**Product brief: magnetic fluid rotary feedthrough for a 20 mm shaft**

**Who needs it and why**
- Builders of sputtering and deposition machines need to turn a shaft inside a vacuum chamber from a motor outside.
- They want a bolt-on unit that takes their own shaft straight through, supports it and seals it with magnetic fluid.

**It must fit**
- Wall: flat, with a 40 mm opening. Flange outline and holes to JIS B 2290 size 40: 105 mm across, 10 mm thick, four M8 bolts on 85 mm.
- Shaft: ground, 20 mm -0.01/-0.03. It must come out again unmarked.

**Duty**
- Continuous rotation either way at up to 3,000 rpm in a 25 °C room, without cooling water.
- 350 N radial at the unit's mid-length; 250 N axial, either way.
- Unit temperature 0 to 80 °C, its own heat included.

**Vacuum**
- Chamber pressure down to 1e-7 mbar.
- Helium leak below 1e-7 mbar l/s, still and turning.
- Holds 2 bar across the rotating seal, from the air side.

**Size and mass**
- At most 95 mm long overall.
- At most 70 mm across behind the flange, so that cap-head bolts and a hex key fit beside it.
- At most 2.2 kg, so that one hand can hold it while the first bolt goes in.

**Service**
- Wearing parts and fluid can be renewed at our works.

**Business**
- 300 a year.
- Works cost below €450.
- We are a precision machine shop with milling, grinding, turning and clean assembly. Regional suppliers offer castings, forgings, welding, sheet metal, moulding, heat treatment, coatings and catalogue components.

**Design reasoning**

Sizes are in mm. Positions run from the wall face toward the air.

**1. Loads to design for**

I take margin over the brief: 400 N radial, 300 N axial, 2.4 bar, 3,600 rpm and 90 °C.
- Pressure on sleeve and shaft, over the 33.2 seal bore: 866 mm² x 0.24 MPa = 208 N toward the chamber.
- Pressure on the shaft alone: 314 mm² x 0.24 MPa = 75 N. The shaft clamp must therefore hold 300 + 75 = 375 N.

**2. One bearing on each side of the seal**

Keeping both bearings in air would keep grease out of the vacuum.
- Side by side, their centres are 9 apart. With 0.01 of radial looseness in each, the farthest tooth, 35.9 away, moves 0.01 + 0.02 x 35.9 / 9 = 0.09. That is more than the seal gap.
- Spread as far as the 95 length limit allows, their centres are 21.5 apart and the same tooth moves 0.043; between two bearings it moves 0.01. Fits and heat already take an estimated 0.065 of the 0.07 gap, so the extra 0.033 could make the teeth touch.

So the seal sits between the bearings, whose centres are 43.4 apart. The price is one bearing in vacuum, with PFPE grease.

The bearings are 6906, 30 x 47 x 9. A 6006, 55 x 13, would add 8 to both the bore and the length, for capacity that the static loads don't need. A matched angular-contact pair could run with less play, but the €450 aim favours plain deep-groove bearings and a wave washer.

The 400 N at mid-length puts about 280 N on the air-side bearing. Its static rating is about 5 kN. The vacuum-side bearing takes the other 120 N and, with pressure and preload, 300 + 208 + 90 = 598 N of thrust: a static load of 0.6 x 120 + 0.5 x 598 = 371 N. Fatigue life at speed is not worked out yet.

**3. Twenty fluid rings from one magnet**

A SmCo ring magnet, 45 x 35 x 8, stands between two pole pieces. SmCo loses little field at 90 °C. Flux crosses from each pole to ten teeth on the sleeve, and a ring of fluid gathers on each tooth.

With an estimated 0.8 T over a tooth, 0.2 T over a groove and fluid of 36 kA/m, a ring holds 36,000 x 0.6 = 21,600 Pa, or about 0.2 bar. Off centre and hot, I estimate 0.12 bar. Ten rings would then hold 1.2 bar, which is too little; twenty hold 2.4 bar.

The radial gap is 0.07: pole bore 33.2, teeth 33.06. I estimate that fits and heat put the sleeve up to 0.065 off centre, so a gap of 0.05 could touch. Teeth are 0.3 wide at a pitch of 1, with grooves 0.5 deep, seven times the gap.

**4. One bore, and a magnet that carries no bearing load**

Bearings, poles and spacers share one honed bore of 47.01, so no second diameter adds run-out between bearings and seal.

Spacers, poles and magnet add up to 34.0, in a space of 34.4. Without that play, a thick magnet would hold the outer rings apart and take the preload off the balls.

The wave washer, 3.94 high when free and 2.2 as fitted, gives 1.74 x 52 N/mm = 90 N. This runs through shim, air-side bearing, sleeve and vacuum-side bearing into the housing's shoulder. The retainer screws down on its own seat, so its tightening torque does not change the preload.

Outward thrust can overcome the spring. The retainer's spigot therefore stops the shim after 0.1 to 0.2.

**5. Gripping the shaft without marking it**

Set screws straight onto the shaft would mark it. A slit clamp collar needs a saw cut and a counterbored cross hole. I use a closed collar with two M5 set screws, 120 degrees apart. They press on two of six fingers sawn into the sleeve's end, and draw the collar against a third.

- At 1.5 N m a screw pushes 1.5 / (0.2 x 0.005) = 1,500 N. Three fingers at a friction of 0.15 give 675 N, or an estimated 630 N after bending them, against 375 N needed.
- The fingers bend at a neck of 25, where the wall is 2.5. At the full 29.8 it would be 4.9, and that section over seven times as stiff.
- The screw points stand in dimples 0.8 deep, clear of the slits.

**6. Closing the other leak paths**

- Wall: an O-ring 49.4 x 3.1 in a groove 2.4 deep, squeezed 23%. The groove starts at 50, outside the 40 opening.
- Poles: one O-ring of 2 mm cord on each, squeezed 25%. It also keeps the pole from turning.
- Shaft: two O-rings of the same cord near the sleeve's chamber end, squeezed 25%, so little of the clearance round the shaft is open to vacuum.

All are FKM, for 90 °C. On the vacuum side there is no plating, thread or blind hole. Scallops in the housing's shoulder, notches in the sleeve's shoulder and notches in the spacer let the pockets there pump out.

**7. Materials**

- Housing and spacers: 304, which is nonmagnetic and keeps flux in the gaps.
- Sleeve and poles: 17-4PH, magnetic and stainless without plating. Aged, it also suits the fingers, which I estimate reach 400 MPa.
- Collar: 17-4PH. Retainer: 303, which cuts easily and stands in air.

The body is 63 across. At 70 it would add about 0.34 kg and use up the mass limit.

**Making 300 a year**

- Housing: turned from bar. This wastes steel, since a 105 x 68.5 blank weighs 4.7 kg, but a welded flange adds a joint in the vacuum wall and can distort the bore. Bore, shoulders and thread are cut in one chucking; the bore is honed, and the face groove milled and its floor polished.
- Sleeve: turned from aged bar, teeth last. The bore is honed, then journals and teeth are ground in one holding, which needs reliefs at the shoulders. Slits are sawn last.
- Poles: turned, aged and ground. Both are alike, so one setup makes 600.
- Spacers: parted from pipe, notched and ground parallel.
- Retainer and collar: turned, then drilled; the collar is tapped.
- Bought: bearings, magnet, fluid, O-rings, circlip, shim, wave washer and set screws.

**Assembly, with the magnet's pull under control**

1. Press the vacuum-side bearing onto the sleeve and fit the circlip, which draws the bearing out at an overhaul.
2. Fit the pole O-rings. Set the magnet in the first pole's rim.
3. Stand the housing flange down on a fixture with a mandrel. Lower the sleeve over it and add a spacer.
4. Put half of the 0.15 ml of fluid on the vacuum-side teeth. Push the first pole home past the dry air-side teeth; the bore guides it before it reaches them.
5. Put the rest on the air-side teeth. Lower the second pole with a screw-fed holder.
6. Add the second spacer and press on the second bearing, with the sleeve backed by the mandrel.
7. Measure, choose the shim, add the wave washer, and tighten the retainer to 15 N m with thread locker.
8. Fit collar, set screws, bore O-rings and face O-ring. Helium test on a dummy shaft, still and turning.

**Check against the brief**

| Target | Verdict |
|---|---|
| Wall and shaft fit | Met: 105 x 10, four 10 mm holes on 85; bore 20.03 |
| Shaft unmarked | No screw touches it; marks from the fingers: to be tested |
| Length 95 | Met: 82.5 |
| Width 70 | Met: 63, or 65 at the root fillet |
| Mass 2.2 kg | Met: 1.85 kg |
| 350 N radial | Bearings: static load met, 280 N against 5 kN; life: to be worked out, for hours the buyer must name; seal gap under load when hot: to be worked out, then tested |
| 250 N axial | Bearings: static load met, 371 N against 5 kN; life: open, as above; clamp grip: to be tested |
| 2 bar | To be tested; estimate 2.4 bar at worst |
| 1e-7 mbar and leak rate | To be tested |
| 3,000 rpm uncooled | To be tested; estimate about 20 W and 60 °C at 3,600 rpm |
| 0 to 80 °C | To be tested; designed for -20 to 90 °C |
| Overhaul | Met: retainer and circlip let the stack out |
| €450 | Not costed: needs suppliers' prices and our shop hours; served by catalogue bearings, identical poles and the closed collar |

Weak spots still open:
- Hot and at the worst fits, only 0.005 of seal gap remains on one side. The bearings' give under load must be added; if teeth can then touch, the gap must grow or the fits tighten.
- Outward thrust above spring and atmosphere shifts the shaft by 0.1 to 0.2. The brief's 250 N does so; unless the buyer allows it, the wave washer must be stronger.
- The clamp pushes the shaft off centre within its 0.02 to 0.03 of radial clearance. I must ask the buyer what run-out the machine takes.
- Without a shaft inside, 0.8 N m on the screws bends the fingers for good. The unit must ship with a plug in its bore, which isn't in the model yet.
- Top speed on a hot wall may exceed 90 °C, as there is no water cooling. The hottest wall for each speed must be worked out.
- During pump-down an overloaded ring passes small puffs of gas until the rings share the pressure. Whether the process bears them is a question for the buyer.
- Plasma, corrosive gas and solvents must stay away from the fluid. For sputtering that takes a shield on the chamber side, still to be designed.

design.py (build123d, millimetres) builds the pieces and their assembly, and ends with product, the parts list, where each made piece names the folder of its shop programs. Its other words: bodies: what moves as one, the first standing still; joins: how the copies of a body hold; joints: a tree, each at 0 in the pose drawn; flexible: thin and springy; order: each copy with the way it comes from, and how far; show: about six seconds of the product at work; stands: false if it is held, hung or bolted down; mounted: what a wall, door or bench holds; part_of: the larger machine; carries: the load of its use; yearly: how many are made in a year; spec: the ratings, loads, sizes and flows of such a product; fills: oil, gas, sand, potting or vacuum in a vessel, not drawn.

FILE: design.py
"""Magnetic fluid rotary feedthrough with a hollow shaft. Lengths run from the flange face toward the air side."""
from math import atan2, cos, degrees, radians, sin

from build123d import *


EDGE, BREAK = 0.5, 0.3  # large and small chamfers

# Housing: outline and holes of the JIS B 2290 size 40 vacuum flange, with a smaller seal groove of its own
FLANGE_D, FLANGE_T, FLANGE_EDGE = 105, 10, 1
BOLT_CIRCLE, BOLT_D, BOLTS = 85, 10, 4
BODY_D, BODY_L, BODY_ROOT = 63, 68.5, 1
MOUTH_D = 31  # round the sleeve, at both ends
FACE_RING_D, FACE_CORD = 49.4, 3.1  # JIS B 2401 G50
FACE_GROOVE_D, FACE_GROOVE_W, FACE_GROOVE_H = 50, 4.1, 2.4  # squeezes it 23%
END_WALL = 3
RECESS_D, RECESS_H = 43, 2.5  # clears inner ring and circlip
THREAD_D, THREAD_PITCH, THREAD_EDGE = 52, 1, 0.7  # 6H/6g, for the retainer
RELIEF_D, RELIEF_W = 52.5, 2  # thread run-out; its floor is the retainer's seat
LEAD_D, LEAD_L = 48.5, 2  # lead-in for the pole O-rings
RUNOUT_D, RUNOUT_W = 47.4, 1.5  # honing relief at the shoulder
SCALLOPS, SCALLOP_D, SCALLOP_H = 2, 25, 1  # in the shoulder, open that relief to the chamber

# Bearings and seal
BEARING_D, BEARING_OD, BEARING_W = 30, 47, 9  # 6906
INNER_RING_OD, SHIELD_D, OUTER_RING_D = 35, 35.4, 42
SEAT_D = BEARING_OD + 0.01  # H6, so that the outer rings slide
SPACER_T, SPACER_OD = 2, BEARING_OD - 0.1
VENT_W, VENT_H = 3, 0.5  # notches that vent the spacer's outside and the pole's groove
POLE_D, POLE_OD, POLE_L = 33.2, SEAT_D - 0.02, 11  # ground, the outside h6
POLE_PLAY = 0.4  # end play of spacers, poles and magnet, so that no bearing load crosses the magnet
MAGNET_D, MAGNET_OD, MAGNET_L = 35, 45, 8
RIM_D, RIM_H = MAGNET_OD + 0.2, 1  # centres the magnet
CORD, GLAND_W = 2, 2.7  # O-rings on the poles and in the bore, squeezed 25%
POLE_RING_D, POLE_GLAND_D = 43.5, 44  # S44
WAVE_D, WAVE_OD, WAVE_T, WAVES = 39.2, 46.6, 0.6, 3  # wave washer for a bore of 47
WAVE_H = 2.2  # as fitted; it is 3.94 high when free, and so preloads both bearings with 90 N
SHIM_D, SHIM_OD, SHIM_T = 37, BEARING_OD - 0.2, 1.5  # DIN 988, under the wave washer; picked in steps of 0.1 to leave the stop's gap
CLIP_T, CLIP_GROOVE_D, CLIP_GROOVE_W = 1.5, 28.6, 1.6  # DIN 471
CLIP_B, CLIP_LUG, CLIP_GAP, CLIP_HOLE = 3.5, 5, 4.2, 2

# Sleeve
BORE_D, BORE_EDGE = 20.03, 1  # takes a shaft of 20 -0.01/-0.03
NOSE_D, PROUD = 29.8, 1  # the bearings slip over both ends
JOURNAL_D = BEARING_D + 0.006  # the middle of k5
UNDERCUT_D, UNDERCUT_W = 29.4, 1.5  # grinding relief
NOTCH_H = 1.2  # notches in the shoulder vent the relief on the vacuum side
SEAL_GAP = 0.07  # radial, bridged by a ring of ferrofluid on each tooth
TEETH, TOOTH_W, TOOTH_H, TOOTH_PITCH = 10, 0.3, 0.5, 1  # under each pole; a ring of 450 G fluid holds 0.2 bar
BORE_RING_D, BORE_GLAND_D, GLAND_EDGE = 19.5, 23, 0.2  # for a metric O-ring 19.5 x 2
BORE_GLANDS = (5, 11)
FINGER_D, SLITS, SLIT_W = 25.95, 6, 1.5
SLIT_L = 19
NECK_D, NECK_Z, NECK_L = 25, 62, 5.5  # where the fingers bend

# Retainer and collar
PIN_CIRCLE, PIN_D, PINS = 42, 4, 6
PIN_H = 3
SPIGOT_D, STOP_GAP = 39, 0.1  # centres the wave washer, and stops the shim when thrust overcomes the preload
COLLAR_D, COLLAR_OD, COLLAR_T, COLLAR_GAP, COLLAR_EDGE = 26, 44, 10, 3, 0.8
SCREW_D, SCREW_PITCH, SCREW_L, SCREW_KEY = 5, 0.8, 6, 2.5  # ISO 4026, 1.5 N m with thread locker once a shaft is in
SCREW_SINK = 6  # countersink
DIMPLE_D, DIMPLE_H, DIMPLE_STEP = 5.4, 0.8, 120  # the screws' points stand in them, and key and keep the collar even when slack
DIMPLE_ANGLES = range(0, 360, DIMPLE_STEP)
SCREW_ANGLES = DIMPLE_ANGLES[:2]  # each bends a finger onto the user's shaft

# Places along the axis
SEAT_Z = END_WALL + RECESS_H
SEAL_L = 2 * SPACER_T + 2 * POLE_L + MAGNET_L + POLE_PLAY
SEAL_FROM = SEAT_Z + BEARING_W
SEAL_TO = SEAL_FROM + SEAL_L
MAGNET_Z = SEAL_FROM + SPACER_T + POLE_L
POLE_BACKS = (MAGNET_Z - POLE_L, MAGNET_Z + MAGNET_L + POLE_L)
SHIM_Z = SEAL_TO + BEARING_W
RETAINER_Z = SHIM_Z + SHIM_T + WAVE_H
RETAINER_T = BODY_L - RETAINER_Z
SPIGOT_L = WAVE_H - STOP_GAP
BEARINGS = (SEAT_Z, SEAL_TO)
POLE_MIDDLES = (POLE_BACKS[0] + POLE_L / 2, POLE_BACKS[1] - POLE_L / 2)
TOOTH_MIDDLES = [z + (i - (TEETH - 1) / 2) * TOOTH_PITCH for z in POLE_MIDDLES for i in range(TEETH)]
CLIP_GROOVE_Z = SEAT_Z - CLIP_GROOVE_W
UNDERCUTS = (SEAL_FROM - UNDERCUT_W, SEAL_TO)
NOTCH_Z = SEAL_FROM + EDGE
COLLAR_Z = BODY_L + COLLAR_GAP
SLEEVE_END = COLLAR_Z + COLLAR_T
TIP_D = POLE_D - 2 * SEAL_GAP
ROOT_D = TIP_D - 2 * TOOTH_H

FLANGE_TURN, RETAINER_TURN, SLEEVE_TURN = 45, 60, 36
LEAN = atan2((FLANGE_D - BODY_D) / 2, BODY_L - EDGE - FLANGE_T + FLANGE_EDGE)
POSE = Pos(0, 0, FLANGE_D / 2 * cos(LEAN) + (FLANGE_T - FLANGE_EDGE) * sin(LEAN)) * Rot(90 + degrees(LEAN), 0, 0)


def band(inner_d, outer_d, z, length, mode=Mode.ADD):
    """Half section of a ring, in the open sketch."""
    with Locations((inner_d / 2, z)):
        Rectangle((outer_d - inner_d) / 2, length, align=Align.MIN, mode=mode)


def corners(section, *places):
    """The corners of a half section at these (diameter, z)."""
    return [section.vertices().sort_by_distance((d / 2, z, 0))[0] for d, z in places]


def radial(angle, radius, z=COLLAR_T / 2):
    """A plane that looks outward."""
    return Rot(0, 0, angle) * Pos(radius, 0, z) * Rot(0, 90, 0)


def make_housing():
    with BuildPart() as housing:
        with BuildSketch(Plane.XZ) as section:
            band(MOUTH_D, FLANGE_D, 0, FLANGE_T)
            band(MOUTH_D, BODY_D, 0, BODY_L)
            band(0, RECESS_D, END_WALL, BODY_L, Mode.SUBTRACT)
            band(0, SEAT_D, SEAT_Z, BODY_L, Mode.SUBTRACT)  # for bearings and poles
            band(0, RUNOUT_D, SEAT_Z, RUNOUT_W, Mode.SUBTRACT)
            band(0, THREAD_D, RETAINER_Z, BODY_L, Mode.SUBTRACT)
            band(0, RELIEF_D, RETAINER_Z, RELIEF_W, Mode.SUBTRACT)
            band(FACE_GROOVE_D, FACE_GROOVE_D + 2 * FACE_GROOVE_W, 0, FACE_GROOVE_H, Mode.SUBTRACT)
            Polygon((SEAT_D / 2, RETAINER_Z - LEAD_L), (LEAD_D / 2, RETAINER_Z), (SEAT_D / 2, RETAINER_Z), align=None, mode=Mode.SUBTRACT)
            chamfer(corners(section, (FLANGE_D, 0), (FLANGE_D, FLANGE_T)), FLANGE_EDGE)
            chamfer(corners(section, (BODY_D, BODY_L)), EDGE)
            chamfer(corners(section, (THREAD_D, BODY_L)), BREAK)
            fillet(corners(section, (BODY_D, FLANGE_T)), BODY_ROOT)
        revolve(axis=Axis.Z)
        with PolarLocations(BOLT_CIRCLE / 2, BOLTS):
            Hole(BOLT_D / 2)
        chamfer(housing.edges(Select.LAST).group_by(Axis.Z)[0], BREAK)
        with BuildSketch(Plane.XY.offset(SEAT_Z)):
            with PolarLocations((BEARING_OD - SCALLOP_D) / 2, SCALLOPS):
                Circle(SCALLOP_D / 2)
        extrude(amount=-SCALLOP_H, mode=Mode.SUBTRACT)
    return housing.part


def make_sleeve():
    with BuildPart() as sleeve:
        with BuildSketch(Plane.XZ) as section:
            band(BORE_D, NOSE_D, -PROUD, PROUD + COLLAR_Z)
            band(BORE_D, FINGER_D, COLLAR_Z, COLLAR_T)
            band(BORE_D, JOURNAL_D, SEAT_Z, SHIM_Z - SEAT_Z)
            band(BORE_D, ROOT_D, SEAL_FROM, SEAL_L)
            band(NECK_D, TIP_D, NECK_Z, NECK_L, Mode.SUBTRACT)
            for z in TOOTH_MIDDLES:
                band(ROOT_D, TIP_D, z - TOOTH_W / 2, TOOTH_W)
            for z in UNDERCUTS:
                band(UNDERCUT_D, TIP_D, z, UNDERCUT_W, Mode.SUBTRACT)
            band(CLIP_GROOVE_D, TIP_D, CLIP_GROOVE_Z, CLIP_GROOVE_W, Mode.SUBTRACT)
            for z in BORE_GLANDS:
                band(0, BORE_GLAND_D, z - GLAND_W / 2, GLAND_W, Mode.SUBTRACT)
                chamfer(corners(section, (BORE_D, z - GLAND_W / 2), (BORE_D, z + GLAND_W / 2)), GLAND_EDGE)
            chamfer(corners(section, (BORE_D, -PROUD), (BORE_D, SLEEVE_END)), BORE_EDGE)
            chamfer(corners(section, (NOSE_D, -PROUD), (NOSE_D, COLLAR_Z)), EDGE)
            chamfer(corners(section, (FINGER_D, SLEEVE_END)), BREAK)
        revolve(axis=Axis.Z)
        with BuildSketch(Plane.XY.offset(SLEEVE_END)):
            with PolarLocations(FINGER_D / 2, SLITS, start_angle=180 / SLITS):
                Rectangle(NOSE_D - BORE_D, SLIT_W)
        extrude(amount=-SLIT_L, mode=Mode.SUBTRACT)
        with Locations(*[radial(angle, FINGER_D / 2, COLLAR_Z + COLLAR_T / 2) for angle in DIMPLE_ANGLES]):
            Hole(DIMPLE_D / 2, DIMPLE_H)
        with Locations(*[radial(angle, ROOT_D / 2, NOTCH_Z) for angle in DIMPLE_ANGLES]):
            Hole(VENT_W / 2, NOTCH_H)
    return sleeve.part


def make_pole_piece():
    with BuildPart() as pole:
        with BuildSketch(Plane.XZ) as section:
            band(POLE_D, POLE_OD, 0, POLE_L)
            band(RIM_D, POLE_OD, POLE_L, RIM_H)
            band(POLE_GLAND_D, POLE_OD, (POLE_L - GLAND_W) / 2, GLAND_W, Mode.SUBTRACT)
            chamfer(corners(section, (POLE_D, 0), (POLE_D, POLE_L), (POLE_OD, 0), (POLE_OD, POLE_L + RIM_H)), BREAK)
        revolve(axis=Axis.Z)
    return pole.part


def make_spacer():
    with BuildPart() as spacer:
        with BuildSketch(Plane.XZ):
            band(RECESS_D, SPACER_OD, 0, SPACER_T)
        revolve(axis=Axis.Z)
        with BuildSketch(Plane.XY.offset(SPACER_T)):
            Rectangle(BODY_D, VENT_W)
        extrude(amount=-VENT_H, mode=Mode.SUBTRACT)
    return spacer.part


def make_retainer():
    with BuildPart() as retainer:
        with BuildSketch(Plane.XZ) as section:
            band(MOUTH_D, THREAD_D, 0, RETAINER_T)
            band(MOUTH_D, SPIGOT_D, -SPIGOT_L, SPIGOT_L)
            chamfer(corners(section, (THREAD_D, 0), (THREAD_D, RETAINER_T)), THREAD_EDGE)
            chamfer(corners(section, (MOUTH_D, RETAINER_T), (SPIGOT_D, -SPIGOT_L)), BREAK)
        revolve(axis=Axis.Z)
        with Locations((0, 0, RETAINER_T)), PolarLocations(PIN_CIRCLE / 2, PINS):
            Hole(PIN_D / 2, PIN_H)  # for a pin spanner
    return retainer.part


def make_collar():
    with BuildPart() as collar:
        with BuildSketch(Plane.XZ) as section:
            band(COLLAR_D, COLLAR_OD, 0, COLLAR_T)
            chamfer(corners(section, (COLLAR_OD, 0), (COLLAR_OD, COLLAR_T)), EDGE)
            chamfer(corners(section, (COLLAR_D, 0), (COLLAR_D, COLLAR_T)), COLLAR_EDGE)
        revolve(axis=Axis.Z)
        with Locations(*[radial(angle, COLLAR_OD / 2) for angle in SCREW_ANGLES]):
            CounterSinkHole(SCREW_D / 2, SCREW_SINK / 2, COLLAR_OD / 4, 90)
    return collar.part


def make_magnet():
    with BuildPart() as magnet:
        with BuildSketch(Plane.XZ) as section:
            band(MAGNET_D, MAGNET_OD, 0, MAGNET_L)
            chamfer(section.vertices(), BREAK)
        revolve(axis=Axis.Z)
    return magnet.part


def make_inner_ring():
    with BuildPart() as ring:
        with BuildSketch(Plane.XZ) as section:
            band(BEARING_D, INNER_RING_OD, 0, BEARING_W)
            chamfer(corners(section, (BEARING_D, 0), (BEARING_D, BEARING_W)), BREAK)
        revolve(axis=Axis.Z)
    return ring.part


def make_outer_ring():
    with BuildPart() as ring:
        with BuildSketch(Plane.XZ) as section:
            band(OUTER_RING_D, BEARING_OD, 0, BEARING_W)
            band(SHIELD_D, OUTER_RING_D, EDGE, BEARING_W - 2 * EDGE)
            chamfer(corners(section, (BEARING_OD, 0), (BEARING_OD, BEARING_W)), BREAK)
        revolve(axis=Axis.Z)
    return ring.part


def make_circlip():
    inner = CLIP_GROOVE_D / 2
    with BuildPart() as clip:
        with BuildSketch():
            with Locations((0, 0.2 * CLIP_B)):
                Circle(inner + 0.8 * CLIP_B)  # it thins toward the lugs
            Rectangle(CLIP_GAP + 4 * CLIP_HOLE, 2 * inner, align=(Align.CENTER, Align.MAX))
            Circle(inner + CLIP_LUG, mode=Mode.INTERSECT)
            Circle(inner, mode=Mode.SUBTRACT)
            Rectangle(CLIP_GAP, 2 * inner, align=(Align.CENTER, Align.MAX), mode=Mode.SUBTRACT)
            with Locations((0, -inner - CLIP_HOLE)), GridLocations(CLIP_GAP + 2 * CLIP_HOLE, 0, 2, 1):
                Circle(CLIP_HOLE / 2, mode=Mode.SUBTRACT)
        extrude(amount=CLIP_T)
    return clip.part


def make_shim():
    with BuildPart() as shim:
        with BuildSketch(Plane.XZ):
            band(SHIM_D, SHIM_OD, 0, SHIM_T)
        revolve(axis=Axis.Z)
    return shim.part


def make_wave_washer():
    rise, turns = (WAVE_H - WAVE_T) / 2, [radians(angle) for angle in range(0, 360, 10)]
    rims = [Edge.make_spline([(d / 2 * cos(a), d / 2 * sin(a), rise * (1 + cos(WAVES * a))) for a in turns], periodic=True)
            for d in (WAVE_D, WAVE_OD)]
    with BuildPart() as washer:
        extrude(Face.make_surface_from_curves(*rims), amount=WAVE_T, dir=(0, 0, 1))
    return washer.part


def make_o_ring(bore, cord):
    with BuildPart() as ring:
        Torus((bore + cord) / 2, cord / 2)
    return ring.part


def make_set_screw():
    with BuildPart() as screw:
        Cylinder(SCREW_D / 2, SCREW_L, align=(Align.CENTER, Align.CENTER, Align.MAX))
        chamfer(screw.edges().filter_by(GeomType.CIRCLE), EDGE)
        with BuildSketch():
            RegularPolygon(SCREW_KEY / 2, 6, major_radius=False)
        extrude(amount=-SCREW_KEY, mode=Mode.SUBTRACT)
    return screw.part


def at(z, turn=0):
    return POSE * Pos(0, 0, z) * Rot(0, 0, turn)


if __name__ == "__main__":
    pole, spacer, screw = make_pole_piece(), make_spacer(), make_set_screw()
    inner_ring, outer_ring = make_inner_ring(), make_outer_ring()
    pole_ring, bore_ring = make_o_ring(POLE_RING_D, CORD), make_o_ring(BORE_RING_D, CORD)
    assembly = Compound(children=[
        at(0, FLANGE_TURN) * make_housing(),  # Housing-1
        at(0, SLEEVE_TURN) * make_sleeve(),  # Sleeve-1
        at(POLE_BACKS[0]) * pole,  # Pole piece-1
        at(POLE_BACKS[1]) * Rot(180, 0, 0) * pole,  # Pole piece-2
        at(MAGNET_Z) * make_magnet(),  # Magnet-1
        *[at(z) * spacer for z in (SEAL_FROM, POLE_BACKS[1])],  # Spacer
        *[at(z) * inner_ring for z in BEARINGS],  # Bearing inner ring
        *[at(z) * outer_ring for z in BEARINGS],  # Bearing outer ring
        at(SEAT_Z - CLIP_T) * make_circlip(),  # Circlip-1
        at(SHIM_Z) * make_shim(),  # Shim-1
        at(SHIM_Z + SHIM_T) * make_wave_washer(),  # Wave washer-1
        at(RETAINER_Z, RETAINER_TURN) * make_retainer(),  # Retainer-1
        at(COLLAR_Z, SLEEVE_TURN) * make_collar(),  # Collar-1
        *[at(COLLAR_Z, SLEEVE_TURN) * radial(a, FINGER_D / 2 - DIMPLE_H + SCREW_L) * screw for a in SCREW_ANGLES],  # Set screw
        at(FACE_GROOVE_H - FACE_CORD / 2) * make_o_ring(FACE_RING_D, FACE_CORD),  # Face O-ring-1
        *[at(z) * pole_ring for z in POLE_MIDDLES],  # Pole O-ring
        *[at(z) * bore_ring for z in BORE_GLANDS],  # Bore O-ring
    ])

AIR = Plane(POSE).z_dir
FKM = {"material": "rubber FKM", "finish": "black rubber"}
BEARING = {"bought": "ball bearing 6906 ZZ C3, 30 x 47 x 9, PFPE grease", "material": "bearing steel", "finish": "ground steel"}
THREAD = {"d": THREAD_D, "pitch": THREAD_PITCH}
LOADS = [{"newtons": 300, "way": -AIR}, {"newtons": 400, "way": -Plane(POSE).y_dir}]  # axial and radial
RATED_BAR = 2.4

product = {
    "name": "Magnetic fluid rotary feedthrough, hollow shaft 20",
    "yearly": 300,
    "part_of": "vacuum chamber",
    "stands": False, "mounted": ["Housing-1"],  # in use it is bolted to the chamber wall
    "pieces": {
        "Housing": {"folder": "housing", "material": "stainless steel 304", "finish": "stainless steel",
                    "threads": [{"male": False, **THREAD, "from": [0, 0, BODY_L], "to": [0, 0, RETAINER_Z + RELIEF_W]}]},
        "Sleeve": {"folder": "sleeve", "material": "stainless steel 17-4PH", "finish": "stainless steel"},
        "Pole piece": {"folder": "pole_piece", "material": "stainless steel 17-4PH", "finish": "stainless steel"},
        "Spacer": {"folder": "spacer", "material": "stainless steel 304", "finish": "stainless steel"},
        "Retainer": {"folder": "retainer", "material": "stainless steel 303", "finish": "stainless steel",
                     "threads": [{"male": True, **THREAD, "from": [0, 0, 0], "to": [0, 0, RETAINER_T]}]},
        "Collar": {"folder": "collar", "material": "stainless steel 17-4PH", "finish": "stainless steel"},
        "Magnet": {"bought": "ring magnet 45 x 35 x 8, magnetised along, SmCo", "material": "magnet SmCo", "finish": "dark grey metal", "grams": 42},
        "Bearing inner ring": {**BEARING, "grams": 16},
        "Bearing outer ring": {**BEARING, "grams": 32},
        "Circlip": {"bought": "shaft circlip DIN 471 30 x 1.5, groove 28.6 x 1.6", "material": "stainless spring steel 301", "finish": "stainless steel", "grams": 3.2, "flexible": True},
        "Shim": {"bought": "shim ring 37 x 47 x 1.5, steel, DIN 988", "material": "steel strip, cold rolled", "finish": "steel", "grams": 7.6},
        "Wave washer": {"bought": "wave spring washer for bearing 6204, 46.6 x 39.2 x 0.6, 90 N", "material": "spring steel",
                        "finish": "bright steel", "grams": 2.3, "flexible": True},
        "Set screw": {"bought": f"ISO4026 M{SCREW_D}x{SCREW_L}", "material": "stainless steel 304", "finish": "stainless steel"},
        "Face O-ring": {"bought": f"ORING {FACE_RING_D}x{FACE_CORD}", **FKM},
        "Pole O-ring": {"bought": f"ORING {POLE_RING_D}x{CORD}", **FKM},
        "Bore O-ring": {"bought": f"ORING {BORE_RING_D}x{CORD}", **FKM},
    },
    "bodies": {
        "housing": ["Housing-1"],
        "rotor": ["Sleeve-1", "Bearing inner ring-1", "Bearing inner ring-2", "Circlip-1",
                  "Bore O-ring-1", "Bore O-ring-2", "Collar-1", "Set screw-1", "Set screw-2"],
    },
    "joins": [
        *[[f"Bearing inner ring-{n}", "Sleeve-1", "press"] for n in (1, 2)],
        ["Circlip-1", "Sleeve-1", "snap"],
        *[[f"Pole piece-{n}", "Magnet-1", "magnet"] for n in (1, 2)],
        ["Retainer-1", "Housing-1", "glue"],  # 15 N m onto its seat, with thread locker
        ["Face O-ring-1", "Housing-1", "press"],  # only stretched over the groove's inner wall
    ],
    "joints": [{"name": "shaft", "type": "hinge", "on": "housing", "moves": "rotor", "at": at(SEAL_FROM + SEAL_L / 2).position, "axis": AIR}],
    "carries": [{"on": ["Sleeve-1"], **load} for load in LOADS],
    # Half of the fluid is metered onto each band of teeth just before its own pole goes on; the field holds it in rings
    "fills": [{"in": "Housing-1", "of": "ferrofluid (magnetite in hydrocarbon oil, 450 G, 0.3 Pa s, vapour under 1e-9 mbar at 20 C)", "litres": 0.00015}],
    "order": [
        {"group": "spindle", "steps": [
            {"put": ["Sleeve-1"]},
            {"put": ["Bearing inner ring-1", "Bearing outer ring-1"], "from": -AIR, "travel": 25},
            {"put": ["Circlip-1"], "from": -AIR, "travel": 20}]},
        {"group": "vacuum pole", "steps": [
            {"put": ["Pole piece-1"]},
            {"put": ["Pole O-ring-1"], "from": -AIR, "travel": 20},
            {"put": ["Magnet-1"], "from": AIR, "travel": 20}]},
        {"group": "air pole", "steps": [
            {"put": ["Pole piece-2"]},
            {"put": ["Pole O-ring-2"], "from": AIR, "travel": 20}]},
        # The housing stands on a fixture whose mandrel holds the sleeve on the axis until the second bearing is in;
        # each pole is guided by the housing's bore before it reaches a tooth
        {"put": ["Housing-1"]},
        {"put": ["@spindle"], "from": AIR, "travel": 80},
        {"put": ["Spacer-1"], "from": AIR, "travel": 75},
        {"put": ["@vacuum pole"], "from": AIR, "travel": 75},  # over the air-side teeth while they are dry
        {"put": ["@air pole"], "from": AIR, "travel": 55},
        {"put": ["Spacer-2"], "from": AIR, "travel": 40},
        {"put": ["Bearing inner ring-2", "Bearing outer ring-2"], "from": AIR, "travel": 40},  # the mandrel's shoulder takes the press force
        {"put": ["Shim-1"], "from": AIR, "travel": 30},
        {"put": ["Wave washer-1"], "from": AIR, "travel": 30},
        {"put": ["Retainer-1"], "from": AIR, "travel": 30},
        {"put": ["Collar-1"], "from": AIR, "travel": 20},
        *[{"put": [f"Set screw-{n}"], "from": Plane(at(0, SLEEVE_TURN + a)).x_dir, "travel": 12} for n, a in enumerate(SCREW_ANGLES, 1)],
        *[{"put": [f"Bore O-ring-{n}"], "from": -AIR, "travel": 20} for n in (2, 1)],
        {"put": ["Face O-ring-1"], "from": -AIR, "travel": 10},
    ],
    "show": [{"move": {"shaft": 720}, "seconds": 4, "steady": True}, {"move": {"shaft": 360}, "seconds": 2}],
    "spec": {
        "mates": [["Housing-1", "JIS B 2290 flange 40", at(0).position, -AIR], ["Housing-1", f"PCD {BOLT_CIRCLE}"],
                  ["Sleeve-1", "bore 20", at(SLEEVE_END).position, AIR]],
        "vacuum": ["Housing-1", "Sleeve-1", "Pole piece-1", "Spacer-1", "Bearing inner ring-1", "Bearing outer ring-1",
                   "Circlip-1", "Face O-ring-1", "Pole O-ring-1", "Bore O-ring-1"],
        "mbar": 1e-8, "bar": RATED_BAR, "bake_c": 90, "range_c": [-20, 90], "rpm": 3600, "grams": 1850,
        "loads": [*[{"on": "Sleeve-1", **load} for load in LOADS], {"in": "Housing-1", "bar": RATED_BAR}],
    },
}
